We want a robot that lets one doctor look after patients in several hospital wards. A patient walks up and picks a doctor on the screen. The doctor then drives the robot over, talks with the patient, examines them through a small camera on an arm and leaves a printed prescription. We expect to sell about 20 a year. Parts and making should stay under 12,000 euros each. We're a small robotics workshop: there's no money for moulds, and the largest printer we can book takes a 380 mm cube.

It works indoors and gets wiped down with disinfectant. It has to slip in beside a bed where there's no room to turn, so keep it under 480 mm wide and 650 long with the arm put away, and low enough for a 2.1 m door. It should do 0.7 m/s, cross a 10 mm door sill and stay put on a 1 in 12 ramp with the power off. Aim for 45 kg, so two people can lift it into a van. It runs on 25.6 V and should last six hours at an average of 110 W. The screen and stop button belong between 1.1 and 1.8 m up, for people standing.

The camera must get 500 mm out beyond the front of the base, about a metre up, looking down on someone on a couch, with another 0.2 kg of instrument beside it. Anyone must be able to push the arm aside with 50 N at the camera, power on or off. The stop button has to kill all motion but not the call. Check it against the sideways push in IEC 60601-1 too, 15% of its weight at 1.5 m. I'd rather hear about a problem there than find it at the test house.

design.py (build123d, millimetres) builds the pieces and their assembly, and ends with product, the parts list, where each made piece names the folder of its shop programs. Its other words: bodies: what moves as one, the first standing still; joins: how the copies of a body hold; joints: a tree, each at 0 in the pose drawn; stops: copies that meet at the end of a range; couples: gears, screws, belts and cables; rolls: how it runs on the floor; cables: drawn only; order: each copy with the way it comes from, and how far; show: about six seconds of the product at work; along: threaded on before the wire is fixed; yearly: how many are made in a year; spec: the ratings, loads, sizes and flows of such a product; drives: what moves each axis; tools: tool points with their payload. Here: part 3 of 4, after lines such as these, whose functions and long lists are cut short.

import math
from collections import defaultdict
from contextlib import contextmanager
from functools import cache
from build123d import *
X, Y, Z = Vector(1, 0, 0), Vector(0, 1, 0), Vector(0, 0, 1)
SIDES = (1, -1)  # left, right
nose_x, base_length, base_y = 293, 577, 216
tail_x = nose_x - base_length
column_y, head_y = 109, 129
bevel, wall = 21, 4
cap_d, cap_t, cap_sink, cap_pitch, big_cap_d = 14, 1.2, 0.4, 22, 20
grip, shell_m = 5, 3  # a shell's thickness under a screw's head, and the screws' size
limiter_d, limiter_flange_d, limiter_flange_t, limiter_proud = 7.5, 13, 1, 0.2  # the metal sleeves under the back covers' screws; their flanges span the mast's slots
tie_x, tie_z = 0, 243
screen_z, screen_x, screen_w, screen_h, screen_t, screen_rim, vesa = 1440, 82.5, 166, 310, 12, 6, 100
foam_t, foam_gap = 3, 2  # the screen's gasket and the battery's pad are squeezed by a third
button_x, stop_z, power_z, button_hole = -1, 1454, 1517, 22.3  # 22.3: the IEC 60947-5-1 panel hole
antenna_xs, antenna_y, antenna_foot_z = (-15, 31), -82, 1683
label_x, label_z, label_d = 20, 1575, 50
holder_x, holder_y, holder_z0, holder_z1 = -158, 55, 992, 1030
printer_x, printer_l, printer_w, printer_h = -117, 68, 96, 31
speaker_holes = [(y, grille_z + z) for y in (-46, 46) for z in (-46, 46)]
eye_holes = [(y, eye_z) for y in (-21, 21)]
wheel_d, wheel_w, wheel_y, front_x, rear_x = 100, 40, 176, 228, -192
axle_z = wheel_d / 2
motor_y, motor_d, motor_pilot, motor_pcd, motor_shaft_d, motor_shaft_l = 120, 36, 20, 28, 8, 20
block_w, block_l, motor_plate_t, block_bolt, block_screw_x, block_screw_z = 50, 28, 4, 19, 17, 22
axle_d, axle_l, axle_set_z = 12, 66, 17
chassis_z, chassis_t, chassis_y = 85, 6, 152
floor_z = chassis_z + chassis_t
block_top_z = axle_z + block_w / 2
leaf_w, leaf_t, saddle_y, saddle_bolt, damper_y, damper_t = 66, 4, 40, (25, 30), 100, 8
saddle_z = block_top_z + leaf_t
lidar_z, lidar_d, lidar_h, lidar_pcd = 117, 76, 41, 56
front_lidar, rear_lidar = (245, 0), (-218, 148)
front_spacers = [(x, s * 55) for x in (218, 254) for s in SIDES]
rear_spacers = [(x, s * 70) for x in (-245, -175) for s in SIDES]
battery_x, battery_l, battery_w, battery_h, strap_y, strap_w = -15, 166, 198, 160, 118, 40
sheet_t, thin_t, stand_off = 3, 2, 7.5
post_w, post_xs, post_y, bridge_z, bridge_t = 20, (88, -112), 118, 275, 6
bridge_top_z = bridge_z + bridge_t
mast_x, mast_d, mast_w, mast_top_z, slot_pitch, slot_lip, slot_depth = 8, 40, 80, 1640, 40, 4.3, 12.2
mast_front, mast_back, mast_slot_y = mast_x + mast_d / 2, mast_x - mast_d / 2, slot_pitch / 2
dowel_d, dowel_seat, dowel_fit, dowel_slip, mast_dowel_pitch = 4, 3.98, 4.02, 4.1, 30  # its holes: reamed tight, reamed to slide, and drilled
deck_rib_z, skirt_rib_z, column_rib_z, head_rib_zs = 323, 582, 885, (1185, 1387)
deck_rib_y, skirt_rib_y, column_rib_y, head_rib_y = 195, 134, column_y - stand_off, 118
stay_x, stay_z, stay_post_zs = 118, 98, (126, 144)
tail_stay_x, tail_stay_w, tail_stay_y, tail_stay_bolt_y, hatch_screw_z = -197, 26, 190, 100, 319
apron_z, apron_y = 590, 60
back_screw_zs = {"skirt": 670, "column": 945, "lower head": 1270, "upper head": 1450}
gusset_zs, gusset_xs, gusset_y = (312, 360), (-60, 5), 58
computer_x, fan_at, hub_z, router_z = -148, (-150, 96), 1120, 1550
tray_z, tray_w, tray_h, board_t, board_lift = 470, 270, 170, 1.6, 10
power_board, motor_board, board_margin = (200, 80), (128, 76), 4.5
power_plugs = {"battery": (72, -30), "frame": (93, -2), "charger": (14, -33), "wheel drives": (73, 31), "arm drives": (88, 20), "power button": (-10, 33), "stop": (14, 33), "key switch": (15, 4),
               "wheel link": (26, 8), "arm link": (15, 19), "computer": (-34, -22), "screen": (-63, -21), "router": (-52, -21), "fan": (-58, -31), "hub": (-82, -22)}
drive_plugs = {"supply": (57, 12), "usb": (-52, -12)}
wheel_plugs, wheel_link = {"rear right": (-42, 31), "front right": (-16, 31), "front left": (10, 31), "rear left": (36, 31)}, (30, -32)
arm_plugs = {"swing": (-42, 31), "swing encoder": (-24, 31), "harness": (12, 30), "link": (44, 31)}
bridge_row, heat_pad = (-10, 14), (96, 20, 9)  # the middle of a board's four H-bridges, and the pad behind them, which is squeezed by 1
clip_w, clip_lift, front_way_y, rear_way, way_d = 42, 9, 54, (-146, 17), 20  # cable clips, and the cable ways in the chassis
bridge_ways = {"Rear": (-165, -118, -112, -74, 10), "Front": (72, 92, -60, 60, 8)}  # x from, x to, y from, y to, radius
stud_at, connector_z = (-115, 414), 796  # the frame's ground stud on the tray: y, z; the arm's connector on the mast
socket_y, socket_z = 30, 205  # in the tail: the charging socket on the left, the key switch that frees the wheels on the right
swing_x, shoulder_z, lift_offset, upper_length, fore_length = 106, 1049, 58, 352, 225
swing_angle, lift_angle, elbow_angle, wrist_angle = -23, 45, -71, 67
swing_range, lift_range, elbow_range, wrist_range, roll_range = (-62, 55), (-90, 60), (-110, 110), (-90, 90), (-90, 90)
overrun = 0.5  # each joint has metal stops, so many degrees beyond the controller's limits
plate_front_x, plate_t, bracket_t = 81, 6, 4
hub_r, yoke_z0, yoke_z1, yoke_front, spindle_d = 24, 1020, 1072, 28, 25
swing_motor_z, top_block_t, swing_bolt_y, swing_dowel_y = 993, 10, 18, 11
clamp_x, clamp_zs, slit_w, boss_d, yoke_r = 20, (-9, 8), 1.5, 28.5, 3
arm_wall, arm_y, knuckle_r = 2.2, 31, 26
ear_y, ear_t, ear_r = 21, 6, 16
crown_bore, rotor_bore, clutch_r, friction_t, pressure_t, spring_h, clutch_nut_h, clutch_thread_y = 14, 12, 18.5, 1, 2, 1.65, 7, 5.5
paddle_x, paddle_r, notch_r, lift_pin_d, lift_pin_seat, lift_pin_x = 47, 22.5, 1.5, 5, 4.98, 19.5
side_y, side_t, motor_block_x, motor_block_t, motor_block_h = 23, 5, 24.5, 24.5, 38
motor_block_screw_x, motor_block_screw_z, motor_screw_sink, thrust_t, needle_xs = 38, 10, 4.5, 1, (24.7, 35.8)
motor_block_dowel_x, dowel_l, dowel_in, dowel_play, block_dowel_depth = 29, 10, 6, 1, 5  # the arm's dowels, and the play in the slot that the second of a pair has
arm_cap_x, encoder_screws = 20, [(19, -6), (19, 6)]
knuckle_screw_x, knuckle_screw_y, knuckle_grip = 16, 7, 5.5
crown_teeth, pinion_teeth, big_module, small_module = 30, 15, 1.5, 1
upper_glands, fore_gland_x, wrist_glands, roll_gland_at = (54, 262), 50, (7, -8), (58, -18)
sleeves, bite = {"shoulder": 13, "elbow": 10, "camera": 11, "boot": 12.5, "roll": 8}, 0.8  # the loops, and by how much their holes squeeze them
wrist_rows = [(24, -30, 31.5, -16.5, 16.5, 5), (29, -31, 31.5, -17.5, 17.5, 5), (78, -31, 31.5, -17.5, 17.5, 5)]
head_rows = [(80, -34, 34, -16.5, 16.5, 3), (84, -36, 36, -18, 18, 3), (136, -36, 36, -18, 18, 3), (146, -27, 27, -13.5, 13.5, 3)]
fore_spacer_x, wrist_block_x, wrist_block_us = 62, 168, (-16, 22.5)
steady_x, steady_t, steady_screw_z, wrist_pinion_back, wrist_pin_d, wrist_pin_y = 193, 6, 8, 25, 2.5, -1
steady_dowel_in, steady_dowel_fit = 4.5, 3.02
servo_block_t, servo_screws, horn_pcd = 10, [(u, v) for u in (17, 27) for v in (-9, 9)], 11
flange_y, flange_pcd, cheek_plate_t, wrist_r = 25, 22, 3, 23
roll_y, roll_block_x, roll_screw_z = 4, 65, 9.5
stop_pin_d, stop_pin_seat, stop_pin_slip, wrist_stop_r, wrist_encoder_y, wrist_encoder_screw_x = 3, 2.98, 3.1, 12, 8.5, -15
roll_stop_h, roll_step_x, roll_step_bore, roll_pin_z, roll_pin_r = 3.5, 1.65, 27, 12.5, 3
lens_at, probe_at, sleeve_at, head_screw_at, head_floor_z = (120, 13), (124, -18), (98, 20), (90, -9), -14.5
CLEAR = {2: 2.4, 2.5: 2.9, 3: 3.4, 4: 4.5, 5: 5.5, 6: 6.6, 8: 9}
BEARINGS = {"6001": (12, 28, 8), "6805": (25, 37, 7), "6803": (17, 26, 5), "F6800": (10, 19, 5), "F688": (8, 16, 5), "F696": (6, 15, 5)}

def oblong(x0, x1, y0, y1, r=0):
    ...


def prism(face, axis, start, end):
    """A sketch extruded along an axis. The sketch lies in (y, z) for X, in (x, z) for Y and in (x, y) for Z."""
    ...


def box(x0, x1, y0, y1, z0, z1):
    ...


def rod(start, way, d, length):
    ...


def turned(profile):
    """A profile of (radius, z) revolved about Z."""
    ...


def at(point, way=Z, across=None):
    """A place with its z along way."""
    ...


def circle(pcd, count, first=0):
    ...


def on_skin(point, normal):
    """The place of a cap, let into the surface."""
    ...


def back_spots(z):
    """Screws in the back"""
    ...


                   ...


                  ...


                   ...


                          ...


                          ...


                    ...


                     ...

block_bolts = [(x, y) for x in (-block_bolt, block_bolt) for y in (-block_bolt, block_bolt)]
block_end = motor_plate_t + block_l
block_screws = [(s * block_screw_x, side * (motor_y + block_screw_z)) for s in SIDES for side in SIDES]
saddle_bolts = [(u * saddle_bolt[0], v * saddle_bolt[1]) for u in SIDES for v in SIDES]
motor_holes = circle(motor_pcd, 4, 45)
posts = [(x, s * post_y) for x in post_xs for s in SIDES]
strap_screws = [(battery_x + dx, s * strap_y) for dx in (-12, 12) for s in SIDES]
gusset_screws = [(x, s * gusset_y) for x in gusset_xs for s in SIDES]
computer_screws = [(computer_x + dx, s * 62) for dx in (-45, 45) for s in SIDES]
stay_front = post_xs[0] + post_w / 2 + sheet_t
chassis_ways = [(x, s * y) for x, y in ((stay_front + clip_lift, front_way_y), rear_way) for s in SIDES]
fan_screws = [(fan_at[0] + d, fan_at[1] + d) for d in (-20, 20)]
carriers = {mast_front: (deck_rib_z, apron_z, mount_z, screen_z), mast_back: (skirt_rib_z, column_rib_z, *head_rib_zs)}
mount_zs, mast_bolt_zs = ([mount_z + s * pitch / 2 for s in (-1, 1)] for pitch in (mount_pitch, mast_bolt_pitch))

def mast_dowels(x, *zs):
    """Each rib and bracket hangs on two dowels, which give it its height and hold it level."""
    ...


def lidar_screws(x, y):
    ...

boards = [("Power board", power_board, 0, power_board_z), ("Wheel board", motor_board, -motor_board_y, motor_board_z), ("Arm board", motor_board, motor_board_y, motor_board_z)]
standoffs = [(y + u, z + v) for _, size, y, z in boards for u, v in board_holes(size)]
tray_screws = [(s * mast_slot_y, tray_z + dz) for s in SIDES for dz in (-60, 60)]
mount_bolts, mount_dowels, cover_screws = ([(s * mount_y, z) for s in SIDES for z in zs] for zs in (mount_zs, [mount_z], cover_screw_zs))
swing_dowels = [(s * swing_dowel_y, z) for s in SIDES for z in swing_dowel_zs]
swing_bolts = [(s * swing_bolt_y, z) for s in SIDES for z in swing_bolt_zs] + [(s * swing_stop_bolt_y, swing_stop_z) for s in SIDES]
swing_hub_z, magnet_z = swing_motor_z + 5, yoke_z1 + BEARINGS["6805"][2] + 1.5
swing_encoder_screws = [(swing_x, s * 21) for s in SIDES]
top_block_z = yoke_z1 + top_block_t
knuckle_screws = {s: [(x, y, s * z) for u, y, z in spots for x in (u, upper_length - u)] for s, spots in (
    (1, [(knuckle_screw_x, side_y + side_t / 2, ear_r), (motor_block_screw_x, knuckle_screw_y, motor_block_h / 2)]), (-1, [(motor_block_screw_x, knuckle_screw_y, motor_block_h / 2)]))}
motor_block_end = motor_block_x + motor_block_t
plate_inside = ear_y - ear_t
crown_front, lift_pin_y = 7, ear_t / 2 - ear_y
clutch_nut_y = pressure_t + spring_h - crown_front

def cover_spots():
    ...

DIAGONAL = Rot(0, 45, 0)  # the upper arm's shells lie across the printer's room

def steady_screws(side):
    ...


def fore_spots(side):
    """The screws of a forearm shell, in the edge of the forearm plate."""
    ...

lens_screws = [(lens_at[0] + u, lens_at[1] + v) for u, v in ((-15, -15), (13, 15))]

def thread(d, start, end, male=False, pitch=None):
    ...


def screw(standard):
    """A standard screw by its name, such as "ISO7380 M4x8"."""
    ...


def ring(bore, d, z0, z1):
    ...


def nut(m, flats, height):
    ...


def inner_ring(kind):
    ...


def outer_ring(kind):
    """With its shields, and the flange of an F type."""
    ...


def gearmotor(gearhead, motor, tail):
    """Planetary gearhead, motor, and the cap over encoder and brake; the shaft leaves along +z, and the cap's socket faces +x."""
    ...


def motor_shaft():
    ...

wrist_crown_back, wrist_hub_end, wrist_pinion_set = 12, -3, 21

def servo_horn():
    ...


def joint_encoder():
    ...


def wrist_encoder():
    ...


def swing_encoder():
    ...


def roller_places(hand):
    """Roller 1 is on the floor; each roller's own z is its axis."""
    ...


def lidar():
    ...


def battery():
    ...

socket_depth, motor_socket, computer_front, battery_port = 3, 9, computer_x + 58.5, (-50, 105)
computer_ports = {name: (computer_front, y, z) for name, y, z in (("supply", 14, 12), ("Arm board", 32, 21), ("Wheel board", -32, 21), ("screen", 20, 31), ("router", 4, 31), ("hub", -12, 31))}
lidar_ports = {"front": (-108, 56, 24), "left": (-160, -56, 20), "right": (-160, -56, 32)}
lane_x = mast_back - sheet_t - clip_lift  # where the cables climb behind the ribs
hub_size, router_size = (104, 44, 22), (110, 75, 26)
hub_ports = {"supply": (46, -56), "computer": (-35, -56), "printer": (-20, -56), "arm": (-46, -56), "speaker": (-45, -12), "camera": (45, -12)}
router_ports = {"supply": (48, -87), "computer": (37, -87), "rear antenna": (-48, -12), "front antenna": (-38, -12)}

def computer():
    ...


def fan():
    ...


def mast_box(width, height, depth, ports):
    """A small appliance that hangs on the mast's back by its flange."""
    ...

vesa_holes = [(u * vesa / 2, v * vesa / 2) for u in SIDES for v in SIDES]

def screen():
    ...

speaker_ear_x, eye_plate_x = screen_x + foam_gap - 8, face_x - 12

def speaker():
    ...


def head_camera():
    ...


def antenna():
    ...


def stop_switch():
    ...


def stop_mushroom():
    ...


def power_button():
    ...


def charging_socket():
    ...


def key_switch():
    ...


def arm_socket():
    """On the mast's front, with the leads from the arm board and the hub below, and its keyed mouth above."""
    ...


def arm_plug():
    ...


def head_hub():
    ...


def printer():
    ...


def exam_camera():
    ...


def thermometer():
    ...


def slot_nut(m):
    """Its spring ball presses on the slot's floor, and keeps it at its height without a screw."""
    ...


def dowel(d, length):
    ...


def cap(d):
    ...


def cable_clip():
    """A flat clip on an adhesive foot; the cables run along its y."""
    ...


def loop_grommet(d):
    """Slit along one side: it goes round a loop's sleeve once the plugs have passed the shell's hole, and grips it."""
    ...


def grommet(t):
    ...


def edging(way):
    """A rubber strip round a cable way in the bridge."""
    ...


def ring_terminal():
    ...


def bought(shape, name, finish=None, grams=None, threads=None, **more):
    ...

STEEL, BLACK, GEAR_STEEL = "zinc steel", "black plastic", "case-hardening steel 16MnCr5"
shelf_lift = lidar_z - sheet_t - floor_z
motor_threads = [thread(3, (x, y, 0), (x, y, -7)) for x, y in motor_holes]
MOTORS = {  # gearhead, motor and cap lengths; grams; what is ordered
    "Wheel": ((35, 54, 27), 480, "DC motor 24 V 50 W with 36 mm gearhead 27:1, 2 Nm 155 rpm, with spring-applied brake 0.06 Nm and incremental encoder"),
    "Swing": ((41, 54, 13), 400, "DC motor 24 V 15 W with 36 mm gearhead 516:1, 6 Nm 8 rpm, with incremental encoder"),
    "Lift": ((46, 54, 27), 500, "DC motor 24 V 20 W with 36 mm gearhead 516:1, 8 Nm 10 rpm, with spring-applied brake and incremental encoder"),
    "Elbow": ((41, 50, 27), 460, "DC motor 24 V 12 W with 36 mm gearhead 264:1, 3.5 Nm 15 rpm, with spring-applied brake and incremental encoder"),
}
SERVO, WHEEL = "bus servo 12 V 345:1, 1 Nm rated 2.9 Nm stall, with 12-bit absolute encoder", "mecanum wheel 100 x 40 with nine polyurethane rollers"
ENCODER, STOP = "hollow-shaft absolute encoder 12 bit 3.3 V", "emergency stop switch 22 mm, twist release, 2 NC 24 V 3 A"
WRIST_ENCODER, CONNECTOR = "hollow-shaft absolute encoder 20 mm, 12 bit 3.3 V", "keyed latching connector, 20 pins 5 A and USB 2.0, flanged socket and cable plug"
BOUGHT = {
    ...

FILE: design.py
    "Servo horn": bought(servo_horn, SERVO, "aluminium", 5, [thread(2.5, (u, v, 3), (u, v, -2)) for u, v in circle(horn_pcd, 4, 45)]),
    "Joint encoder": bought(joint_encoder, ENCODER, BLACK, 8), "Joint encoder rotor": bought(lambda: ring(rotor_bore, 16, 15.5, 21.5), ENCODER, STEEL, 3),
    "Wrist encoder": bought(wrist_encoder, WRIST_ENCODER, BLACK, 4), "Wrist encoder rotor": bought(lambda: ring(8, 10.4, wrist_encoder_y, plate_inside - 1), WRIST_ENCODER, STEEL, 1.5),
    "Swing encoder": bought(swing_encoder, "magnetic absolute encoder module 12 bit 3.3 V", "green plastic", 3),
    "Encoder magnet": bought(lambda: rod((0, 0, 0), Z, 6, 3), "neodymium encoder magnet 6 x 3, magnetised across its diameter", "nickel", 0.6),
    "Lidar": bought(lidar, "360 degree lidar 76 x 41, USB 5 V 2.5 W", BLACK, 190, [thread(3, (x, y, 0), (x, y, 7)) for x, y in lidar_screws(0, 0)]),
    "Battery": bought(battery, "LiFePO4 battery pack 25.6 V 30 Ah with BMS protection and thermistor", "dark grey plastic", 7400),
    "Computer": bought(computer, "mini computer 12 V 25 W", "dark grey paint", 650), "Fan": bought(fan, "fan 50 mm 12 V 1.5 W", BLACK, 25),
    "Router": bought(lambda: mast_box(*router_size, router_ports), "wireless router 12 V 6 W", "dark grey paint", 240), "USB hub": bought(lambda: mast_box(*hub_size, hub_ports), "powered USB hub 7 ports 5 V", BLACK, 130),
    "Screen": bought(screen, "touchscreen 13.3 inch 12 V 10 W, VESA 100", "#22344c plastic", 850, [thread(4, (x, y, -screen_t), (x, y, 8 - screen_t)) for x, y in vesa_holes]),
    "Speaker": bought(speaker, "USB speaker with microphone 5 V 5 W", BLACK, 230), "Head camera": bought(head_camera, "USB camera module 1080p 5 V 1.5 W", BLACK, 30),
    "Antenna": bought(antenna, "rod antenna with M10 bulkhead", BLACK, 28, [thread(10, (0, 0, 0), (0, 0, -11), True, 0.75)]), "Antenna nut": bought(lambda: nut(10, 16, 5), "ISO4035 M10x0.75"),
    "Stop switch": bought(stop_switch, STOP, "#d98a1e plastic", 45, [thread(22, (0, 0, 0), (0, 0, -38), True, 1)]), "Stop mushroom": bought(stop_mushroom, STOP, "#b01c1c plastic", 15),
    "Power button": bought(power_button, "latching push switch 22 mm 24 V 3 A", "stainless steel", 40, [thread(22, (0, 0, 0), (0, 0, -32), True, 1)]),
    "Button nut": bought(lambda: nut(22, 25, 4), "panel nut M22x1", STEEL, 5, [thread(22, (0, 0, 0), (0, 0, 4), pitch=1)]),
    "Charging socket": bought(charging_socket, "charging socket GX16, 3 pins 7 A", "chrome", 12, [thread(16, (0, 0, 0), (0, 0, -16), True, 1)]),
    "Key switch": bought(key_switch, "key switch 16 mm, 2 NO 24 V 3 A", "chrome", 22, [thread(16, (0, 0, 0), (0, 0, -28), True, 1)]),
    "Arm socket": bought(arm_socket, CONNECTOR, BLACK, 22), "Arm plug": bought(arm_plug, CONNECTOR, BLACK, 20),
    "Socket nut": bought(lambda: nut(16, 19, 3), "panel nut M16x1", STEEL, 3, [thread(16, (0, 0, 0), (0, 0, 3), pitch=1)]),
    "Printer": bought(printer, "thermal printer 58 mm, USB 5 V 4.5 W", BLACK, 150, [thread(3, (-10, s * 30, 0), (-10, s * 30, 7)) for s in SIDES]),
    "Examination camera": bought(exam_camera, "USB camera module with LED ring light 5 V 2 W", BLACK, 30), "Thermometer": bought(thermometer, "USB infrared thermometer module 5 V 0.2 W", BLACK, 12),
    "Head hub": bought(head_hub, "USB 2.0 hub module, 2 ports 5 V, with 4-pin board sockets", "green plastic", 3),
    **{f"Slot nut M{m}": bought(lambda m=m: slot_nut(m), f"T-slot nut 8 M{m} with spring ball", STEEL, 10, [thread(m, (0, 0, -1), (0, 0, -slot_lip - 5))]) for m in (5, 6)},
    "Screw cap": bought(lambda: cap(cap_d), f"self-adhesive screw cap {cap_d} mm", "white plastic", 0.2), "Large screw cap": bought(lambda: cap(big_cap_d), f"self-adhesive screw cap {big_cap_d} mm", "white plastic", 0.4),
    "No-pushing label": bought(lambda: rod((0, 0, 0), Z, label_d, 0.2), f"self-adhesive safety sign ISO 7010-P017, no pushing, {label_d} mm", "white plastic", 0.5),
    "Shelf spacer": bought(lambda: nut(4, 8, shelf_lift), f"hexagon spacer M4 x 25, faced to {shelf_lift}", STEEL, 8, [thread(4, (0, 0, 0), (0, 0, shelf_lift))]),
    "Forearm spacer": bought(lambda: nut(4, 8, 2 * plate_inside), "hexagon spacer M4 x 30", "aluminium", 4, [thread(4, (0, 0, 0), (0, 0, 2 * plate_inside))]),
    "Compression limiter": bought(lambda: ring(CLEAR[5], limiter_d, 0, grip) + ring(CLEAR[5], limiter_flange_d, 0, limiter_flange_t),
                                  f"flanged compression limiter sleeve for M5, {limiter_d} x {grip}, flange {limiter_flange_d}", "brass", 1.6, material="brass"),
    "Wrist shim": bought(lambda: ring(8.1, 10.4, 0, 2), "spacer ring 8 x 10.5 x 2", STEEL, 0.5),
    "Wrist spacer": bought(lambda: ring(8.1, 10.4, 0, wrist_encoder_y + wrist_hub_end), "spacer ring 8 x 10.5 x 5.5", STEEL, 1.5), "Wheel washer": bought(lambda: ring(6.4, 18, 0, 1.6), "large washer ISO 7093 M6", STEEL, 3),
    "Damper pad": bought(lambda: box(-30, 30, -15, 15, -damper_t, 0), f"self-adhesive polyurethane damping foam 60 x 30 x {damper_t}", "black foam", 4, material="foam"),
    "Board standoff": bought(lambda: ring(3, 4.2, 0, board_lift), f"STANDOFF M3x{board_lift}"), "Clinch nut": bought(lambda: turned([(3, -0.9), (4.35, -0.9), (4.35, 0), (5.5, 0), (5.5, 4), (3, 4)]), "CLINCH M6"),
    "Cable clip": bought(cable_clip, "self-adhesive cable clamp, nylon", "white plastic", 3),
    "Chassis grommet": bought(lambda: grommet(chassis_t), f"rubber grommet {way_d} x {chassis_t}", "black rubber", 1, material="rubber"),
    **{f"{loop.title()} grommet": bought(lambda d=sleeves[loop]: loop_grommet(d), f"split rubber grommet for a cable of {sleeves[loop]}", "white rubber", 1, material="rubber") for loop in ("shoulder", "elbow", "roll")},
    **{f"{use} edging": bought(lambda way=way: edging(way), "self-adhesive rubber edge strip, cut to length", "black rubber", 4, material="rubber") for use, way in bridge_ways.items()},
    "Battery pad": bought(lambda: box(-strap_w / 2, strap_w / 2, -90, 90, -foam_t, 0), f"self-adhesive EPDM foam tape {strap_w} x {foam_t}", "black foam", 3, material="foam"),
    "Thermal pad": bought(lambda: Pos(*bridge_row) * prism(oblong(-heat_pad[0] / 2, heat_pad[0] / 2, -heat_pad[1] / 2, heat_pad[1] / 2), Z, 0, heat_pad[2]),
                          "self-adhesive thermal pad {} x {} x {}, soft silicone gap filler 3 W/mK".format(*heat_pad), "grey rubber", 45, material="silicone"),
    "Ground stud": bought(lambda: turned([(0, 0), (1.5, 0), (1.5, 9.64), (1.15, 10), (0, 10)]), "STUD M3x10"), "Ground nut": bought(lambda: nut(3, 5.5, 4), "ISO10511 M3"),
    "Ring terminal": bought(ring_terminal, "ring terminal M3", STEEL, 0.6, material="copper"),
    "Threaded insert": bought(lambda: ring(shell_m, shell_m + 1, -6, 0), f"INSERT M{shell_m}x6"),
}
for use, (lengths, grams, name) in MOTORS.items():
    BOUGHT[f"{use} motor"] = bought(lambda lengths=lengths: gearmotor(*lengths), name, STEEL, grams - 11, motor_threads)
    BOUGHT[f"{use} motor shaft"] = bought(motor_shaft, name, STEEL, 11)
for kind, (bore, d, width) in BEARINGS.items():
    name, more = (f"flanged ball bearing {kind} {bore} x {d} x {width}", dict(finish="steel", material="bearing steel 100Cr6")) if kind[0] == "F" else (f"BEARING {kind}", {})
    BOUGHT[f"Bearing {kind} inner"] = bought(lambda kind=kind: inner_ring(kind), name, **more)
    BOUGHT[f"Bearing {kind} outer"] = bought(lambda kind=kind: outer_ring(kind), name, **more)


# ======== Where each copy sits, what it moves with, and the order of assembly ========

class Plan:
    """Places and ways are given in the frame of the link that is being built."""
    KINDS = {"ISO7380": "Button screw", "ISO4762": "Socket screw", "ISO10642": "Countersunk screw", "ISO4026": "Set screw", "ISO7045": "Pan screw", "TAPPING": "Tapping screw"}

    def __init__(self):
        self.places, self.bodies, self.order, self.joins = defaultdict(list), defaultdict(list), [], []
        self.frame, self.body, self.steps = Location(), "body", self.order

    def copy(self, piece, place=Location(), body=None):
        self.places[piece].append(self.frame * place)
        name = f"{piece}-{len(self.places[piece])}"
        self.bodies[body or self.body].append(name)
        return name

    def step(self, names, way=None, travel=60):
        self.steps.append({"put": list(names), **({"from": heading(self.frame, way), "travel": travel} if way else {})})
        return names

    def put(self, piece, place=Location(), way=None, travel=60, body=None):
        return self.step([self.copy(piece, place, body)], way, travel)[0]

    def several(self, piece, points, way, travel=30, join=None):
        names = self.step([self.copy(piece, at(p, way)) for p in points], way, travel)
        self.joins += [[name, *join] for name in names if join]
        return names

    def nearest(self, piece, spot):
        gaps = [(place.position - Vector(point(self.frame, spot))).length for place in self.places[piece]]
        return f"{piece}-{gaps.index(min(gaps)) + 1}"

    def screws(self, standard, points, way, body=None, then=None, locked_in=None):
        """locked_in: the piece in whose threads threadlocker holds them."""
        kind, size = standard.split()
        piece = f"{self.KINDS[kind]} {size}"
        BOUGHT[piece] = bought(lambda: screw(standard), standard)
        travel = float(size.split("x")[1]) + (15 if then else 3)
        names = self.step([self.copy(piece, at(p, way), body) for p in points], None if then else way, travel)
        if then:
            self.steps[-1]["path"] = [list(way * travel), list(then)]
        self.joins += [[name, self.nearest(locked_in, p), "glue"] for name, p in zip(names, points) if locked_in]
        return names

    def dowels(self, d, length, points, way, into):
        """Dowels, by the end that goes in first."""
        piece = f"Dowel {d}x{length}"
        BOUGHT[piece] = bought(lambda: dowel(d, length), f"ISO2338 {d}x{length}")
        return self.several(piece, points, way, length + 3, (into, "press"))

    def bearing(self, kind, place, way, inner, seat=None):
        """Both rings of a bearing, the outer one pressed into seat. Gives the inner ring."""
        rings = self.step([self.copy(f"Bearing {kind} outer", place), self.copy(f"Bearing {kind} inner", place, inner)], way, 40)
        self.joins += [[rings[0], seat, "press"]] if seat else []
        return rings[1]

    def caps(self, places, on, piece="Screw cap"):
        for place in places:
            self.joins.append([self.put(piece, place, Vector(heading(place, Z)), 5), on, "glue"])

    def fasten(self, shell, spots, standard=f"ISO7380 M{shell_m}x8", piece="Screw cap"):
        """A shell's screws, and the caps over them."""
        for way in {tuple(way): way for _, way, _ in spots}.values():
            self.screws(standard, [Vector(foot) + way * grip for foot, w, _ in spots if w == way], way)
        self.caps([top for *_, top in spots], shell, piece)

    @contextmanager
    def on(self, body, frame):
        before = self.body, self.frame
        self.body, self.frame = body, frame
        yield
        self.body, self.frame = before

    @contextmanager
    def group(self, name, way, travel, last=None):
        """What is built on the bench, and put in as one. If it comes round a corner, last leads from its place to that corner."""
        outer, self.steps = self.steps, []
        yield
        outer.append({"group": name, "steps": self.steps})
        self.steps = outer
        self.step([f"@{name}"], None if last else way, travel)
        if last:
            self.steps[-1]["path"] = [heading(self.frame, move) for move in (last, way * travel)]


def point(frame, spot=(0, 0, 0)):
    return [round(v, 4) for v in (frame * Pos(Vector(spot))).position]


def heading(frame, way):
    return [round(v, 6) for v in (Location((0, 0, 0), frame.orientation) * Pos(way)).position]


plan, joints, stops, couples, drives = Plan(), [], [], [], []
SWING = Pos(swing_x, 0, shoulder_z) * Rot(0, 0, swing_angle)
UPPER = SWING * Pos(lift_offset, 0, 0) * Rot(0, -lift_angle, 0)
FORE = UPPER * Pos(upper_length, 0, 0) * Rot(0, -elbow_angle, 0)
WRIST = FORE * Pos(fore_length, 0, 0) * Rot(0, -wrist_angle, 0)
HEAD = WRIST * Pos(0, roll_y, 0)
ABOUT = Rot(0, 180, 0)  # looks back along a link from its far joint
CROWN = at((0, 0, 0), -Y, X)
ratio = crown_teeth / pinion_teeth

def hinge(name, on, moves, frame, axis, span=None, pose=0, **more):
    """span is the axis' own range; the joint's is counted from the pose as drawn."""
    joints.append({"name": name, "type": "hinge", "on": on, "moves": moves, "at": point(frame), "axis": heading(frame, axis), **({"range": [v - pose for v in span]} if span else {}), **more})


def stop(joint, span, pose, *between):
    stops.extend({"joint": joint, "at": end + s * overrun - pose, "between": list(between)} for end, s in zip(span, (-1, 1)))


def pinion_place(angle):
    """A pinion that lies along x, in mesh at this angle round its crown gear."""
    return at((0, 0, 0), X, -Y) * Rot(0, 0, 180 / pinion_teeth + ratio * angle)


def wheel_drive(name, x, side):
    """Bearing block, axle, gearmotor and wheel. The upper rollers point at the robot's middle, and so does the motor's socket."""
    frame, hand = at((x, side * motor_y, axle_z), Y * side, X * -side), 1 if x * side > 0 else -1
    with plan.group(f"{name} drive", -Z, 80), plan.on("body", frame):
        plan.put("Bearing block")
        with plan.group(f"{name} axle", -Z, 75):
            axle = plan.put("Axle", body=name)
            plan.joins += [[plan.bearing("6001", Pos(0, 0, z), on, name), axle, "press"] for z, on in ((block_end - 10, Z), (motor_plate_t, -Z))]
        with plan.group(f"{name} motor", -Z, 30):
            motor = plan.step([plan.copy("Wheel motor", Rot(0, 0, 180 * (hand < 0))), plan.copy("Wheel motor shaft", body=name)])
            plan.put("Motor plate", way=Z, travel=25)
            plan.screws("ISO10642 M3x10", [(u, v, motor_plate_t) for u, v in motor_holes], Z)
        plan.screws("ISO4762 M4x12", [(u, v, 0) for u, v in block_bolts], -Z)
        plan.screws("ISO4026 M5x6", [(0, -9, axle_set_z)], -Y, name)
        tyres = [plan.copy("Wheel roller", place, name) for place in roller_places(hand)]
        plan.step([plan.copy("Left-hand wheel" if hand > 0 else "Right-hand wheel", body=name), *tyres], Z, 45)
        plan.put("Wheel washer", Pos(0, 0, axle_l + 0.5), Z, 15, name)
        plan.joins.append([*plan.screws("ISO7380 M6x12", [(0, 0, axle_l + 2.1)], Z, name), axle, "glue"])  # threadlocker
    hinge(name, "body", name, Pos(x, side * wheel_y, axle_z), Y)
    drives.append({"joint": name, "by": motor, "rated": 2, "peak": 2.8, "speed": 930, "brake": True})
    return [name, *tyres]


def clips(on, spots, way):
    plan.joins += [[name, on, "glue"] for name in plan.step([plan.copy("Cable clip", at(spot, way, Y)) for spot in spots], way, 20)]


def running_gear():
    chassis, wheels = plan.put("Chassis"), []
    plan.several("Clinch nut", [(axle + x, y, floor_z) for axle in (front_x, rear_x) for x, y in saddle_bolts], Z, 10, (chassis, "press"))
    plan.several("Chassis grommet", [(x, y, chassis_z) for x, y in chassis_ways], Z, 10)
    plan.several("Shelf spacer", [(x, y, floor_z) for x, y in front_spacers + rear_spacers], Z)
    plan.screws("ISO7380 M4x12", [(x, y, chassis_z) for x, y in front_spacers + rear_spacers], -Z)
    plan.several("Post", [(x, y, floor_z) for x, y in posts], Z)
    plan.screws("ISO7380 M6x16", [(x, y, chassis_z) for x, y in posts], -Z, locked_in="Post")
    clips(plan.put("Base stay", way=X), [(stay_front, s * 50, sum(stay_post_zs) / 2) for s in SIDES], X)
    plan.screws("ISO7380 M5x12", [(stay_front, s * post_y, z) for s in SIDES for z in stay_post_zs], X, locked_in="Post")
    for end, axle in (("front", front_x), ("rear", rear_x)):
        plan.joins += [[pad, chassis, "glue"] for pad in plan.step([plan.copy("Damper pad", Pos(axle, s * damper_y, chassis_z)) for s in SIDES], -Z, 15)]
        plan.put("Axle saddle", Pos(axle, 0, 0), -Z, 15)
        with plan.group(f"{end} axle", -Z, 80):
            plan.put("Axle leaf", Pos(axle, 0, 0))
            wheels += [wheel_drive(f"{end} {word} wheel", axle, s) for s, word in zip(SIDES, ("left", "right"))]
            plan.screws("ISO7380 M6x16", [(axle + x, y, saddle_z) for x, y in block_screws], Z, locked_in="Bearing block")
        plan.screws("ISO7380 M6x25", [(axle + x, y, block_top_z) for x, y in saddle_bolts], -Z)
    for shelf, spacers, lidars in (("Front", front_spacers, [Pos(*front_lidar)]), ("Rear", rear_spacers, [Pos(rear_lidar[0], s * rear_lidar[1]) for s in SIDES])):
        with plan.group(f"{shelf.lower()} lidars", Z, 60):
            plan.put(f"{shelf} lidar shelf")
            plan.step([plan.copy("Lidar", place * Pos(0, 0, lidar_z)) for place in lidars], Z, 20)
            plan.screws("ISO7380 M3x8", [(x, y, lidar_z - sheet_t) for place in lidars for x, y in lidar_screws(place.position.X, place.position.Y)], -Z)
        plan.screws("ISO7380 M4x8", [(x, y, lidar_z) for x, y in spacers], Z)
    plan.put("Battery tray", way=Z, travel=200)
    plan.put("Battery", Pos(battery_x, 0, floor_z + thin_t), Z, 200)
    with plan.group("battery strap", Z, 200):
        strap = plan.put("Battery strap")
        plan.joins.append([plan.put("Battery pad", Pos(battery_x, 0, floor_z + thin_t + battery_h + foam_gap), -Z, 180), strap, "glue"])
    plan.screws("ISO7380 M4x10", [(x, y, floor_z + 2 * thin_t) for x, y in strap_screws], Z)
    return wheels


def mast_screws(face_x, zs, thickness, standard="ISO7380 M5x12"):
    way = X if face_x > mast_x else -X
    plan.screws(standard, [(face_x + way.X * thickness, s * mast_slot_y, z) for z in zs for s in SIDES], way, locked_in="Slot nut M5" if thickness == thin_t else None)


def frame_and_electronics():
    screen_bolts, tray_bolts = (screen_z - 35, screen_z + 35), sorted({z for _, z in tray_screws})
    with plan.group("mast", Z, 60):
        bridge = plan.put("Bridge")
        plan.joins += [[plan.put(f"{use} edging", way=Z, travel=10), bridge, "glue"] for use in bridge_ways]
        mast = plan.put("Mast", Pos(mast_x, 0, bridge_top_z), Z)
        for x, zs in carriers.items():
            way = X * math.copysign(1, x - mast_x)
            plan.dowels(dowel_d, 8, mast_dowels(x - 4 * way.X, *zs), way, mast)
        plan.screws("ISO4762 M8x25", [(mast_x, s * mast_slot_y, bridge_z) for s in SIDES], -Z, locked_in="Mast")
        plan.put("Tail stay", way=-Z)
        plan.screws("ISO7380 M5x10", [(tail_stay_x, s * tail_stay_bolt_y, bridge_z - sheet_t) for s in SIDES], -Z, locked_in="Bridge")
    plan.screws("ISO7380 M6x20", [(x, y, bridge_top_z) for x, y in posts], Z)
    rows = [(5, mast_front, X, (deck_rib_z, apron_z, connector_z, *screen_bolts)), (6, mast_front, X, mast_bolt_zs),
            (5, mast_back, -X, (*tray_bolts, skirt_rib_z, column_rib_z, *head_rib_zs, hub_z, router_z, *back_screw_zs.values()))]
    nuts = [plan.copy(f"Slot nut M{m}", at((x, s * mast_slot_y, z), way, Z)) for m, x, way, zs in rows for z in zs for s in SIDES]
    plan.step(nuts + [plan.copy("Slot nut M5", at((mast_x, s * mast_w / 2, z), Y * s, Z)) for z in gusset_zs for s in SIDES], Z, mast_top_z - bridge_top_z)
    for s, word in zip(SIDES, ("Left", "Right")):
        plan.put(f"{word} gusset", way=Y * s, travel=30)
        plan.screws("ISO7380 M5x12", [(mast_x, s * (mast_w / 2 + sheet_t), z) for z in gusset_zs], Y * s)
    plan.screws("ISO7380 M5x10", [(x, y, bridge_top_z + sheet_t) for x, y in gusset_screws], Z, locked_in="Bridge")
    for piece, z in (("Deck rib", deck_rib_z), ("Apron bracket", apron_z)):
        plan.put(piece, Pos(0, 0, z), X)
        mast_screws(mast_front, [z], sheet_t)
    plan.step([plan.copy(piece, Pos(mast_front, 0, connector_z)) for piece in ("Arm socket", "Arm plug")], X, 30)
    mast_screws(mast_front, [connector_z], sheet_t)
    plan.put("Shoulder bracket", way=X)
    mast_screws(mast_front, mast_bolt_zs, bracket_t, "ISO7380 M6x12")
    plan.put("Screen bracket", Pos(0, 0, screen_z), X)
    mast_screws(mast_front, screen_bolts, thin_t, "ISO7380 M5x10")
    glass = at((screen_x, 0, screen_z), X, Y)
    panel = plan.put("Screen", glass, X)
    plan.screws("ISO7380 M4x8", [(screen_x - screen_t - thin_t, y, screen_z + z) for y, z in vesa_holes], -X)
    plan.joins.append([plan.put("Screen gasket", glass, X, 10), panel, "glue"])
    for piece, z in (("Skirt rib", skirt_rib_z), ("Column rib", column_rib_z), *(("Head rib", z) for z in head_rib_zs), ("USB hub", hub_z), ("Router", router_z)):
        strip = plan.put(piece, Pos(0, 0, z), -X)
        if piece in ("Column rib", "Head rib") and z < screen_z - 100:
            clips(strip, [(mast_back - sheet_t, 74, z + 17)], -X)
            clips(strip, [(mast_back, -66, z + 17)], X)
        mast_screws(mast_back, [z], sheet_t)
    plan.put("Computer", Pos(0, 0, bridge_top_z), Z)
    plan.screws("ISO7380 M4x8", [(x, y, bridge_top_z + 2) for x, y in computer_screws], Z)
    plan.put("Fan", Pos(*fan_at, bridge_top_z), Z)
    plan.screws("ISO7380 M4x20", [(x, y, bridge_top_z + 15) for x, y in fan_screws], Z)
    with plan.group("electronics tray", -X, 60):
        tray = plan.put("Electronics tray")
        plan.joins += [[name, tray, "press"] for name in plan.step([plan.copy("Board standoff", at((mast_back, y, z), -X)) for y, z in standoffs], X, 15)]
        stud = at((mast_back, *stud_at), -X, Z)
        plan.joins.append([plan.put("Ground stud", stud, X, 15), tray, "press"])
        plan.put("Ring terminal", stud * Pos(0, 0, thin_t), -X, 12)
        plan.put("Ground nut", stud * Pos(0, 0, thin_t + 0.8), -X, 12)
    mast_screws(mast_back, tray_bolts, thin_t, "ISO7380 M5x10")
    behind = lambda lift, y, z: at((mast_back - lift, y, z), -X, Y if y < 0 else -Y)
    plan.joins += [[pad, tray, "glue"] for pad in plan.step([plan.copy("Thermal pad", behind(thin_t, y, z)) for _, size, y, z in boards if size == motor_board], -X, 15)]
    plan.step([plan.copy(piece, behind(board_lift, y, z)) for piece, _, y, z in boards], -X, 30)
    plan.screws("ISO7045 M3x6", [(mast_back - board_lift - board_t, y, z) for y, z in standoffs], -X)


def front_shells():
    sides = list(zip(SIDES, ("Left", "Right")))
    for s, word in sides:
        with plan.group(f"{word.lower()} skirt", Y * s, 230):
            lower, upper = plan.put(f"{word} lower skirt"), plan.put(f"{word} upper skirt", way=Z, travel=20)
            plan.joins.append([lower, upper, "glue"])
        plan.fasten(lower, lower_skirt_spots(s))
        plan.fasten(upper, upper_skirt_spots(s))
    for s, word in sides:
        with plan.group(f"{word.lower()} tail", Y * s, 220):
            shell = plan.put(f"{word} tail")
            plan.several("Threaded insert", [(tie_x, s * (base_y - stand_off), tie_z)], Y * s, 10, (shell, "press"))
            plan.several("Charging socket" if s > 0 else "Key switch", [(tail_x, s * socket_y, socket_z)], -X, 35)
            plan.several("Socket nut", [(tail_x + wall, s * socket_y, socket_z)], X)
        plan.fasten(shell, tail_spots(s), f"ISO7380 M{shell_m}x10")
    for s, word in sides:
        shell = plan.put(f"{word} nose", way=Y * s, travel=230)
        plan.fasten(shell, nose_spots(s), f"ISO7380 M{shell_m}x10")
        plan.fasten(shell, tie_spots(s), f"ISO7380 M{shell_m}x10", "Large screw cap")
    plan.fasten(plan.put("Column", way=X, travel=140), rib_spots(column_rib_z, column_rib_y))
    with plan.group("lower head", X, 140):
        shell = plan.put("Lower head")
        plan.put("Speaker", way=-X)
        plan.screws("TAPPING 2.9x9.5", [(speaker_ear_x - 3, y, z) for y, z in speaker_holes], -X)
    plan.fasten(shell, rib_spots(head_rib_zs[0], head_rib_y))
    with plan.group("upper head", X, 140):
        shell = plan.put("Upper head")
        plan.put("Head camera", way=-X)
        plan.screws("TAPPING 2.9x9.5", [(eye_plate_x - 2, y, z) for y, z in eye_holes], -X)
        plan.joins.append([plan.put("Button plate", way=-Y, travel=10), shell, "glue"])
        plan.several("Antenna", [(x, antenna_y, antenna_foot_z) for x in antenna_xs], Z)
        plan.several("Antenna nut", [(x, antenna_y, antenna_foot_z - 4) for x in antenna_xs], -Z, 15)
    plan.fasten(shell, rib_spots(head_rib_zs[1], head_rib_y))
    for s in SIDES:
        plan.several("No-pushing label", [(label_x, s * head_y, label_z)], Y * s, 5, (shell, "glue"))
    plan.step([plan.copy(piece, at((button_x, -head_y - 0.5, stop_z), -Y)) for piece in ("Stop switch", "Stop mushroom")], -Y, 45)
    plan.several("Power button", [(button_x, -head_y - 0.5, power_z)], -Y, 45)
    plan.several("Button nut", [(button_x, wall - head_y, z) for z in (stop_z, power_z)], Y, 38)


def limiters(shell, part):
    """They take the screws' force to the mast, so that the plastic does not creep under it."""
    feet = [foot for foot, *_ in back_spots(back_screw_zs[part])]
    plan.joins += [[name, shell, "press"] for name in plan.step([plan.copy("Compression limiter", at(foot, -X)) for foot in feet], X, 10)]


def back_covers():
    with plan.group("hatch", -X, 200):
        left, right = plan.put("Left lower hatch"), plan.put("Right lower hatch", way=-Y, travel=20)
        upper = plan.put("Upper hatch", way=Z, travel=20)
        plan.joins += [[left, right, "glue"], [left, upper, "glue"], [right, upper, "glue"]]
        limiters(upper, "skirt")
    plan.fasten(left, hatch_spots(1))
    plan.fasten(right, hatch_spots(-1))
    plan.fasten(upper, back_spots(back_screw_zs["skirt"]), "ISO7380 M5x12")
    with plan.group("column back", -X, 70):
        shell = plan.put("Column back")
        limiters(shell, "column")
        plan.put("Printer", Pos(printer_x, 0, holder_z1 - printer_h - 2), Z, 40)
        plan.screws("ISO10642 M3x10", [(printer_x - 10, s * 30, holder_z0) for s in SIDES], -Z)
    plan.fasten(shell, back_spots(back_screw_zs["column"]), "ISO7380 M5x12")
    for part in ("Lower head", "Upper head"):
        with plan.group(f"{part.lower()} back", -X, 70):
            shell = plan.put(f"{part} back")
            limiters(shell, part.lower())
        plan.fasten(shell, back_spots(back_screw_zs[part.lower()]), "ISO7380 M5x12")


def servo_drive(block, frame, turned_frame, moving):
    """A servo on its block, with the block's bearing. Gives the servo's two parts, the block and the bearing's inner ring."""
    with plan.on(plan.body, frame):
        unit = [plan.copy("Servo")]
        with plan.on(moving, turned_frame):
            unit.append(plan.copy("Servo horn"))
        plan.step(unit)
        seat = plan.put(block, way=Z, travel=15)
        plan.screws("ISO4762 M2.5x12", [(u, v, servo_block_t - 3) for u, v in servo_screws], Z)
        return unit, seat, plan.bearing("6803", Pos(0, 0, servo_block_t - 5), Z, moving, seat)


def wrist():
    roll = WRIST * at((roll_block_x, roll_y, 0), X, -Y)
    back, (sx, sz), half = head_rows[0][0], head_screw_at, head_rows[1][2]
    with plan.group("wrist", Y, 70), plan.on("wrist", WRIST):
        unit, block, race = servo_drive("Roll block", roll, roll, "camera head")
        with plan.on("camera head", roll), plan.group("roll spindle", Z, 15):
            spindle = plan.put("Roll spindle")
            pin, = plan.dowels(stop_pin_d, 12, [(-roll_pin_r, 0, roll_pin_z)], -X, spindle)
        plan.joins.append([race, spindle, "glue"])  # a slip fit with retaining compound
        stop("head roll", roll_range, 0, pin, block)
        cheek_plate = plan.put("Wrist cheek", way=Y, travel=10)
        plan.screws("ISO10642 M3x8", [(roll_block_x + servo_block_t / 2, flange_y + cheek_plate_t, s * roll_screw_z) for s in SIDES], Y)
        plan.put("Wrist shell", way=-Y, travel=60)
        plan.screws("ISO10642 M3x8", [(roll_block_x + servo_block_t / 2, wrist_rows[-1][1], 0)], -Y)
        plan.several("Roll grommet", [(*roll_gland_at, wrist_rows[-1][3])], -Z, 10)
        with plan.on("camera head", HEAD):
            base = plan.put("Camera base", way=X, travel=10)
            plan.screws("ISO4762 M2.5x20", [(back + 5, u, v) for u, v in circle(horn_pcd, 4, 45)], X)
            plan.put("Examination camera", way=Z, travel=45)
            plan.screws("TAPPING 2.2x6.5", [(x, y, head_floor_z + 6 + board_t) for x, y in lens_screws], Z)
            plan.several("Thermometer", [(*probe_at, 0)], Z, 50, (base, "glue"))
            plan.joins.append([plan.put("Head hub", way=Z, travel=35), base, "glue"])
            plan.put("Camera cover", way=Z, travel=40)
            for s in SIDES:
                plan.screws("TAPPING 2.2x6.5", [(sx, s * (half - 2.2), sz)], Y * s)
    with plan.on("wrist", WRIST):
        spots, outer = circle(flange_pcd, 4, 45), wrist_rows[-1][2]
        plan.screws("ISO7380 M3x6", [(u, flange_y + cheek_plate_t, v) for u, v in spots], Y)
        cover = plan.put("Wrist cover", way=Y, travel=15)
        plan.joins.append([cover, cheek_plate, "glue"])  # on adhesive tape, so that it peels off
        plan.caps([on_skin((u, outer, v), Y) for u, v in spots], cover)
    drives.append({"joint": "head roll", "by": unit, "rated": 1, "peak": 2.9, "speed": 60})


def clutch(ear):
    """The shaft in a link's ear, and on it the crown gear in its slip clutch. The disc spring's 2800 N hold 22 Nm at the lift; at the elbow the nut is set for 12 Nm."""
    shaft = plan.put("Joint shaft", at((0, 0, 0), Y), -Y, 55)
    ring_copy, = plan.several("Friction ring", [(0, -plate_inside, 0)], Y, 45)
    gear = plan.put("Crown gear", CROWN, Y, 45)
    plan.several("Pressure washer", [(0, -crown_front, 0)], Y, 40)
    plan.several("Disc spring", [(0, pressure_t - crown_front, 0)], Y, 40)
    plan.several("Clutch nut", [(0, clutch_nut_y, 0)], Y, 35, (shaft, "glue"))  # threadlocker
    plan.joins += [[shaft, ear, "press"], [ring_copy, ear, "glue"]]
    return gear, shaft


def forearm():
    back = FORE * Pos(fore_length, 0, 0) * ABOUT
    small = back * pinion_place(180 - wrist_angle)
    block_screws = lambda s: [(wrist_block_x + servo_block_t / 2, s * ear_y, z) for z in wrist_block_us]
    with plan.group("forearm", -Y, 70), plan.on("forearm", FORE):
        plate = plan.put("Forearm plate")
        plan.bearing("F688", at((fore_length, plate_inside - 1, 0), Y), -Y, "wrist", plate)
        joint = Pos(fore_length, 0, 0)
        rotor = plan.step([plan.copy("Wrist encoder", joint), plan.copy("Wrist encoder rotor", joint * at((0, 0, 0), Y), "wrist")], -Y, 15)[1]
        plan.screws("ISO4762 M2.5x8", [(fore_length + wrist_encoder_screw_x, plate_inside - 2.5, 0)], -Y)
        plan.step([plan.copy("Forearm spacer", at((fore_spacer_x, -plate_inside, 0), Y))], -Y, 10)
        plan.screws("ISO7380 M4x12", [(fore_spacer_x, ear_y, 0)], Y)
        with plan.group("wrist drive", -Y, 40):
            shaft = small * Pos(0, 0, fore_length - wrist_block_x) * Rot(180, 0, 0)
            unit, _, race = servo_drive("Wrist block", FORE * at((wrist_block_x, 0, 0), X, Z), shaft, "wrist pinion")
            with plan.on("wrist pinion", shaft):
                plan.joins.append([race, plan.put("Wrist pinion shaft", way=Z, travel=15), "glue"])  # a slip fit with retaining compound
                plan.screws("ISO4762 M2.5x12", [(u, v, servo_block_t + 2) for u, v in circle(horn_pcd, 4, 45)], Z)
            with plan.group("pinion steady", X, 25):
                steady = plan.put("Pinion steady", at((steady_x, 0, 0), X, Z))
                for s in SIDES:
                    plan.dowels(stop_pin_d, dowel_l, [(steady_x + steady_t / 2, s * (plate_inside - steady_dowel_in), 0)], Y * s, steady)
                plan.bearing("F696", at((fore_length - wrist_pinion_back, 0, 0), -X), X, "wrist pinion", steady)
            with plan.on("wrist pinion", small):
                pinion_copy = plan.put("Wrist pinion", way=-Z, travel=20)
                plan.screws("ISO4026 M3x3", [(5.5, 0, wrist_pinion_set)], X)
        plan.screws("ISO7380 M3x12", block_screws(1), Y)
        plan.screws("ISO10642 M3x12", steady_screws(1), Y)
        with plan.on("wrist", WRIST):
            with plan.group("wrist shaft", Y, 45):
                axle = plan.put("Wrist shaft", at((0, 0, 0), Y, X))
                pin, = plan.dowels(stop_pin_d, 10, [(wrist_stop_r, flange_y + cheek_plate_t - 10, 0)], Y, axle)
            plan.joins.append([rotor, axle, "glue"])
            stop("wrist", wrist_range, wrist_angle, pin, plate)
            plan.put("Wrist spacer", at((0, -wrist_hub_end, 0), Y), -Y, 40)
            gear = plan.put("Wrist crown gear", CROWN, -Y, 30)
            plan.joins.append([plan.put("Spring pin", at((-7, wrist_pin_y, 0), X), X, 20), axle, "press"])
            plan.several("Wrist shim", [(0, -wrist_crown_back, 0)], -Y, 12)
        with plan.group("forearm spine", -Y, 60):
            spine = plan.put("Forearm spine")
            plan.joins.append([plan.bearing("F688", at((fore_length, 1 - plate_inside, 0), -Y), Y, "wrist", spine), axle, "glue"])  # retaining compound
            elbow = clutch(spine)
        plan.screws("ISO7380 M3x12", block_screws(-1), -Y)
        plan.screws("ISO10642 M3x12", steady_screws(-1), -Y)
        plan.screws("ISO7380 M4x12", [(fore_spacer_x, -ear_y, 0)], -Y)
        for s, word in zip(SIDES, ("top", "bottom")):
            plan.fasten(plan.put(f"Forearm {word}", way=Z * s, travel=45), fore_spots(s), "ISO7380 M3x10")
        with plan.on("wrist", WRIST):
            wrist()
    hinge("wrist pinion", "forearm", "wrist pinion", back, X)
    couples.append({"follows": "wrist pinion", "drive": "wrist", "ratio": -ratio, "between": [pinion_copy, gear]})
    drives.append({"joint": "wrist", "by": unit, "rated": 1.8, "peak": 5.2, "speed": 60})
    return elbow, spine


def upper_arm():
    """Two gearmotors back to back between two plates; each turns its joint through a 2:1 bevel pair."""
    ends = {"lift": (UPPER, lift_angle, 1), "elbow": (UPPER * Pos(upper_length, 0, 0) * ABOUT, 180 - elbow_angle, -1)}
    inner, races, rotors, pinions, motors, blocks = {"lift": "yoke", "elbow": "forearm"}, {}, {}, {}, {}, {}
    block_dowel = lambda s: [(motor_block_dowel_x, s * (side_y - dowel_in), motor_block_screw_z)]
    block_screws = lambda s: [(x, s * (side_y + side_t), v * motor_block_screw_z) for x in (motor_block_screw_x, upper_length - motor_block_screw_x) for v in SIDES]
    with plan.on("upper arm", UPPER):
        side = plan.put("Arm plate")
        for name, (frame, angle, sense) in ends.items():
            with plan.on("upper arm", frame):
                races[name] = plan.bearing("F6800", at((0, side_y - 1, 0), Y), -Y, inner[name], side)
                rotors[name] = plan.step([plan.copy("Joint encoder"), plan.copy("Joint encoder rotor", at((0, 0, 0), Y), inner[name])], -Y, 15)[1]
                plan.screws("ISO4762 M2.5x8", [(x, side_y - 4, z) for x, z in encoder_screws], -Y)
        with plan.group("yoke", -Y, 70), plan.on("yoke", SWING):
            yoke = plan.put("Yoke")
            with plan.on("yoke", SWING * Pos(lift_offset, 0, 0)):
                crowns = {"lift": clutch(yoke)}
        for name, (frame, angle, sense) in ends.items():
            with plan.on("upper arm", frame):
                block, turning, flip = at((0, 0, 0), X, Y), pinion_place(angle), Pos(0, 0, motor_block_end) * ABOUT
                with plan.group(f"{name} drive", -Y, 50, X * 14 if name == "lift" else None):  # the lift's pin slides into the yoke's notch
                    seat = blocks[name] = plan.put("Motor block", block)
                    plan.dowels(dowel_d, dowel_l, block_dowel(-1), -Y, seat)
                    for x in needle_xs[::-1]:
                        plan.joins.append([plan.put("Needle bearing", block * Pos(0, 0, x), -X, 25), seat, "press"])
                    if name == "lift":
                        pin, = plan.dowels(lift_pin_d, 16, [(lift_pin_x + 16, lift_pin_y, 0)], -X, seat)
                    motors[name] = plan.step([plan.copy(f"{name.title()} motor", block * flip), plan.copy(f"{name.title()} motor shaft", turning * flip, f"{name} pinion")], X, 25)
                    plan.screws("ISO4762 M3x25", [(motor_block_x + motor_screw_sink, u, v) for u, v in motor_holes], -X)
                    plan.several("Thrust washer", [(motor_block_x, 0, 0)], -X, 10)
                    with plan.on(f"{name} pinion", frame * turning):
                        pinions[name] = plan.put("Pinion", way=-Z, travel=30)
                    plan.joins.append([pinions[name], motors[name][1], "glue"])  # retaining compound keeps it against its washer
                plan.dowels(dowel_d, dowel_l, block_dowel(1), Y, seat)
            hinge(f"{name} pinion", "upper arm", f"{name} pinion", frame, X)
        plan.screws("ISO10642 M4x12", block_screws(1), Y)
        crowns["elbow"], spine = forearm()
        with plan.group("arm side", -Y, 20):
            side = plan.put("Arm plate", Rot(180, 0, 0))
            for name, x in zip(ends, (0, upper_length)):
                plan.joins.append([plan.bearing("F6800", at((x, 1 - side_y, 0), -Y), Y, inner[name], side), crowns[name][1], "glue"])  # a slip fit with retaining compound
        plan.screws("ISO10642 M4x12", block_screws(-1), -Y)
        for s, piece in zip(SIDES, ("Upper arm shell", "Upper arm cover")):
            shell, spots = plan.put(piece, DIAGONAL.inverse(), Y * s, 65), [(x, s * arm_y, 0) for x in (arm_cap_x, upper_length - arm_cap_x)]
            plan.screws("ISO10642 M3x8", [(x, y - s * cap_sink, z) for x, y, z in spots], Y * s)
            plan.caps([on_skin(spot, Y * s) for spot in spots], shell)
        for s, feet in knuckle_screws.items():
            plan.screws("ISO4762 M2.5x10", [(x, y, z + s * knuckle_grip) for x, y, z in feet], Z * s)
        for x, loop in zip(upper_glands, ("Shoulder", "Elbow")):
            plan.several(f"{loop} grommet", [(x, -arm_y, 0)], -Y, 10)
    stop("lift", lift_range, lift_angle, pin, yoke)
    stop("elbow", elbow_range, elbow_angle, blocks["elbow"], spine)
    for name, (gear, shaft) in crowns.items():
        plan.joins += [[rotors[name], shaft, "glue"], [races[name], shaft, "glue"]]
        couples.append({"follows": f"{name} pinion", "drive": name, "ratio": ends[name][2] * ratio, "between": [pinions[name], gear]})
    drives.append({"joint": "lift", "by": motors["lift"], "rated": 15, "peak": 22, "speed": 30, "brake": True})
    drives.append({"joint": "elbow", "by": motors["elbow"], "rated": 6.5, "peak": 12, "speed": 45, "brake": True})
    return yoke


def arm():
    axis, back = Pos(swing_x, 0, 0), plate_front_x - plate_t
    with plan.group("arm", X, 80):
        plate = plan.put("Shoulder plate")
        plan.several("Clinch nut", [(plate_front_x, y, z) for y, z in mount_bolts], X, 10, (plate, "press"))
        plan.dowels(dowel_d, dowel_l, [(back, y, z) for y, z in swing_dowels], X, plate)
        plan.dowels(dowel_d, dowel_l, [(plate_front_x, y, z) for y, z in mount_dowels], -X, plate)
        with plan.group("swing drive", X, 20), plan.on("body", axis):
            face = Pos(0, 0, swing_motor_z)
            motor = plan.step([plan.copy("Swing motor", face * Rot(0, 0, 180)), plan.copy("Swing motor shaft", face, "yoke")])
            seat = plan.put("Lower swing block", way=Z, travel=25)
            plan.screws("ISO4762 M3x10", [(x, y, swing_motor_z + 4) for x, y in motor_holes], Z)
            race = plan.bearing("6805", Pos(0, 0, yoke_z0 - BEARINGS["6805"][2]), Z, "yoke", seat)
        with plan.group("swing top", X, 20), plan.on("body", axis):
            plan.bearing("6805", Pos(0, 0, yoke_z1), -Z, "yoke", plan.put("Upper swing block"))
        horns = plan.put("Swing stop", axis, X, 20)
        plan.screws("ISO4762 M4x12", [(back, y, z) for y, z in swing_bolts], -X)
        cover = plan.put("Shoulder cover", way=X)
        plan.fasten(cover, cover_spots(), f"ISO7380 M{shell_m}x10", "Large screw cap")
        with plan.group("upper arm", Vector(heading(SWING, X)), 70):
            yoke = upper_arm()
        with plan.on("yoke", axis), plan.group("swing spindle", Z, 95):
            spindle = plan.put("Swing spindle")
            with plan.group("swing hub", -Z, 20):
                hub = plan.put("Swing hub", Pos(0, 0, swing_hub_z))
                limiter = plan.put("Tolerance ring", Pos(0, 0, swing_hub_z + 1.5), Z, 20)
            plan.joins += [[limiter, hub, "press"], [limiter, spindle, "press"], [plan.put("Encoder magnet", Pos(0, 0, magnet_z - 3), Z, 10), spindle, "glue"]]
        plan.joins.append([race, spindle, "glue"])  # a slip fit with retaining compound
        plan.joins.append([hub, motor[1], "glue"])  # retaining compound, put in the D bore before the spindle goes in, takes up its play; no weight loads this axis one way
        with plan.on("yoke", SWING):
            plan.screws("ISO4762 M4x25", [(clamp_x, ear_y - 9, z) for z in clamp_zs], Y)
        plan.joins.append([yoke, spindle, "clamp"])  # it holds sixteen times what the tolerance ring passes, so the encoder stays true; its zero is taught at the stop
        plan.put("Swing encoder", axis * Pos(0, 0, top_block_z), Z, 15)
        plan.screws("ISO4762 M2x5", [(x, y, top_block_z + board_t) for x, y in swing_encoder_screws], Z)
        plan.joins.append([plan.put("Shoulder lid", way=Z, travel=15), cover, "glue"])  # on adhesive tape, so that it peels off for the encoder
    plan.screws("ISO7380 M6x16", [(back - bracket_t, y, z) for y, z in mount_bolts], -X)
    stop("swing", swing_range, swing_angle, yoke, horns)
    drives.append({"joint": "swing", "by": motor, "rated": 2.5, "peak": 2.5, "speed": 45})  # what the tolerance ring passes


stow = {"swing": -swing_angle, "lift": -90 - lift_angle, "elbow": -elbow_angle, "wrist": -wrist_angle}
hinge("swing", "body", "yoke", SWING, Z, swing_range, swing_angle)  # with the arm below level the controller ends the swing at -40, which leaves the loops their room at the column
hinge("lift", "yoke", "upper arm", UPPER, -Y, lift_range, lift_angle, after={name: by for name, by in stow.items() if name != "lift"})  # it hangs down only when straight
hinge("elbow", "upper arm", "forearm", FORE, -Y, elbow_range, elbow_angle)
hinge("wrist", "forearm", "wrist", WRIST, -Y, wrist_range, wrist_angle)
hinge("head roll", "wrist", "camera head", HEAD, X, roll_range)
wheels = running_gear()
frame_and_electronics()
front_shells()
arm()
back_covers()


# ======== Wiring ========
# Battery, 25.6 V: "battery" to the power board, charged by "charger" at 4 A through a 5 A fuse and a diode. Its minus is tied to the frame at one stud.
# Drive rail, 25.6 V, 12 A rated and 20 A for seconds: a 20 A fuse and two 35 A relays in series, each with its coil on a contact of its own in the stop button.
#   A 47 ohm resistor charges the boards' capacitors first. The wheel board closes the relays by "wheel link" once the rail is up and the point between them reads dead, so a welded one is found.
#   The charger's third pin and the key switch each hold the relays open, whatever the controller does.
#   Two 5 A diodes in series lead from the rail back to the fuse: what the motors generate when the robot is pushed goes into the battery, and the rail stays under 32 V.
#   Wheel board, 12.7 A: an H-bridge of 3 A and a counter for each wheel's motor and encoder, and 0.7 A for the four brakes, all by the wheel's own cable.
#     The brakes close without power or with the controller in reset, and hold 1.6 Nm a wheel, against 1.0 on a slope of 10 degrees. The key switch opens them straight from the battery, so that the robot can be pushed.
#   Arm board, 7.1 A: H-bridges for the swing (1.2 A, its own cable), lift (1.5 A), elbow (1 A) and the brakes of both (0.6 A, closed without power); each bridge reports its motor's current, by which
#     the arm halts when it meets something; inputs for three counters and four joint encoders; 12 V 3 A for each servo, and their bus on a UART. All beyond the swing is reached by the harness.
#   Each bridge limits its own current. The bridges' heat goes by vias to the board's underside, and through a thermal pad to the aluminium tray.
#   Both controllers read both stop contacts by their links, and stay off after a stop until the computer resets them. A braked arm is moved by hand against its slip clutches.
# Logic rail, 25.6 V 3 A: 5 A fuse and the logic relay, which the power button closes. It stays on when the stop is pressed, and so does the call.
#   12 V 3 A for the computer with its USB ports; 12 V 1.5 A for screen, router and fan; 5 V 3 A for the hub with head camera, speaker, printer and the arm's lead.
#   That lead ends at the small hub in the examination head, which serves its camera and thermometer.
#   The three lidars and the controllers of both drive boards, with their encoders at 3.3 V, hang on the computer's USB ports. Each drive board has a TVS array at its USB socket.

cables = []
POWER, DATA, SLEEVE = "black rubber", "grey plastic", "white plastic"


def cable(d, finish, stations):
    """Through (body, frame, place, heading) stations."""
    cables.append({"d": d, "finish": finish, "through": [[body, point(frame, spot), heading(frame, Vector(way).normalized())] for body, frame, spot, way in stations]})


def lead(d, finish, *corners, body="body", frame=Location()):
    """A cable laid in straight runs, with bends of over three diameters' radius."""
    spots = [Vector(corner) for corner in corners]
    ways = [(b - a).normalized() for a, b in zip(spots, spots[1:])]
    stations = [(spots[0], ways[0])]
    for here, before, after in zip(spots[1:], ways, ways[1:]):
        r, half = 3.5 * d, math.radians(before.get_angle(after)) / 2
        stations += [(here - before * r * math.tan(half), before), (here + (after - before).normalized() * r * (1 / math.cos(half) - 1), before + after), (here + after * r * math.tan(half), after)]
    stations.append((spots[-1], ways[-1]))
    stations = stations[:1] + [(b, way) for (a, _), (b, way) in zip(stations, stations[1:]) if (b - a).dot(way) > 0.05]
    cable(d, finish, [(body, frame, spot, way) for spot, way in stations])


def plug(piece, spot, x):
    """From a plug on a board straight back to x."""
    start = point(plan.places[piece][0], (*spot, board_t + 7))
    return start, (x, *start[1:])


def power(name, x): return plug("Power board", power_plugs[name], x)


def port(name, x):
    """From a socket in the computer's front straight on to x."""
    _, y, z = computer_ports[name]
    return (computer_front - socket_depth, y, bridge_top_z + z), (x, y, bridge_top_z + z)


def hung(ports, name, z0, z):
    """From a socket of the hub or the router straight up or down to z."""
    y, dz = ports[name]
    return (lane_x, y, z0 + dz - math.copysign(socket_depth, z - z0 - dz)), (lane_x, y, z)

def base_wiring():
    climb_x, port_z, cap_r = stay_front + clip_lift, lidar_z + 9, motor_d / 2 - 2 - socket_depth
    cap_y = motor_y - sum(MOTORS["Wheel"][0]) + motor_socket
    socket = (battery_x - battery_l / 2 + socket_depth, battery_port[0], floor_z + thin_t + battery_port[1])
    lead(8, POWER, socket, (-136, *socket[1:]), (-136, -98, 256), (-128, -98, 345), *power("battery", -66)[::-1])
    for name, d, y, depth in (("charger", 6, socket_y, 16), ("key switch", 4, -socket_y, 28)):
        lead(d, POWER, (tail_x + depth, y, socket_z), (-234, y, socket_z), (-234, y, 345), *power(name, -96)[::-1])
    lug_x = mast_back - thin_t - 2
    lead(2, POWER, *power("frame", -40), (-40, stud_at[0], stud_at[1] + 30), (lug_x, stud_at[0], stud_at[1] + 30), (lug_x, stud_at[0], stud_at[1] + 3.2))
    lead(5, POWER, *power("wheel drives", -49), *plug("Wheel board", drive_plugs["supply"], -49)[::-1])
    lead(5, POWER, *power("arm drives", -62), *plug("Arm board", drive_plugs["supply"], -62)[::-1])
    lead(4, DATA, *power("wheel link", -68), *plug("Wheel board", wheel_link, -68)[::-1])
    lead(3, DATA, *power("arm link", -52), *plug("Arm board", arm_plugs["link"], -52)[::-1])
    lead(4, POWER, *power("computer", -48), *port("supply", -48)[::-1])
    lead(2.5, POWER, *power("fan", -42), (-42, 84, 350), (-95, 96, bridge_top_z + 9), (fan_at[0] + 25, fan_at[1], bridge_top_z + 9))
    for s, word in zip(SIDES, ("left", "right")):
        y = s * front_way_y
        lead(5, POWER, (front_x - cap_r, s * cap_y, axle_z), (175, s * cap_y, axle_z), (climb_x, y, axle_z), (climb_x, y, 190), (82, y, 235), (82, y, deck_rib_z), (-82, y, deck_rib_z), (-82, y + s * 32, 370),
             *plug("Wheel board", wheel_plugs[f"front {word}"], -82)[::-1])
        (way_x, way_y), x, y = rear_way, -150, -82 - 14 * (s < 0)
        lead(5, POWER, (rear_x + cap_r, s * cap_y, axle_z), (way_x, s * way_y, axle_z), (way_x, s * way_y, 150), (x, y, 240), (x, y, 365), *plug("Wheel board", wheel_plugs[f"rear {word}"], -92)[::-1])
        (x, face, z), y = lidar_ports[word], -88 - 14 * (s < 0)
        lead(4, DATA, (rear_lidar[0], s * (rear_lidar[1] - lidar_d / 2), port_z), (rear_lidar[0], s * 84, port_z), (-190, s * 70, 200), (x, y, 240), (x, y, bridge_top_z + z), (x, face + socket_depth, bridge_top_z + z))
    x, face, z = lidar_ports["front"]
    lead(4, DATA, (front_lidar[0] - lidar_d / 2, 0, port_z), (170, 0, port_z), (140, 34, 104), (climb_x, 38, 104), (climb_x, 38, 190), (82, 30, 240), (82, 30, 300), (60, 76, deck_rib_z), (-60, 76, deck_rib_z),
         (x, 84, bridge_top_z + z), (x, face - socket_depth, bridge_top_z + z))
    for piece, s in (("Arm board", 1), ("Wheel board", -1)):
        start, corner = plug(piece, drive_plugs["usb"], -56)
        lead(4, DATA, start, corner, (*corner[:2], 420), (-62, s * 32, 355), *port(piece, -62)[::-1])
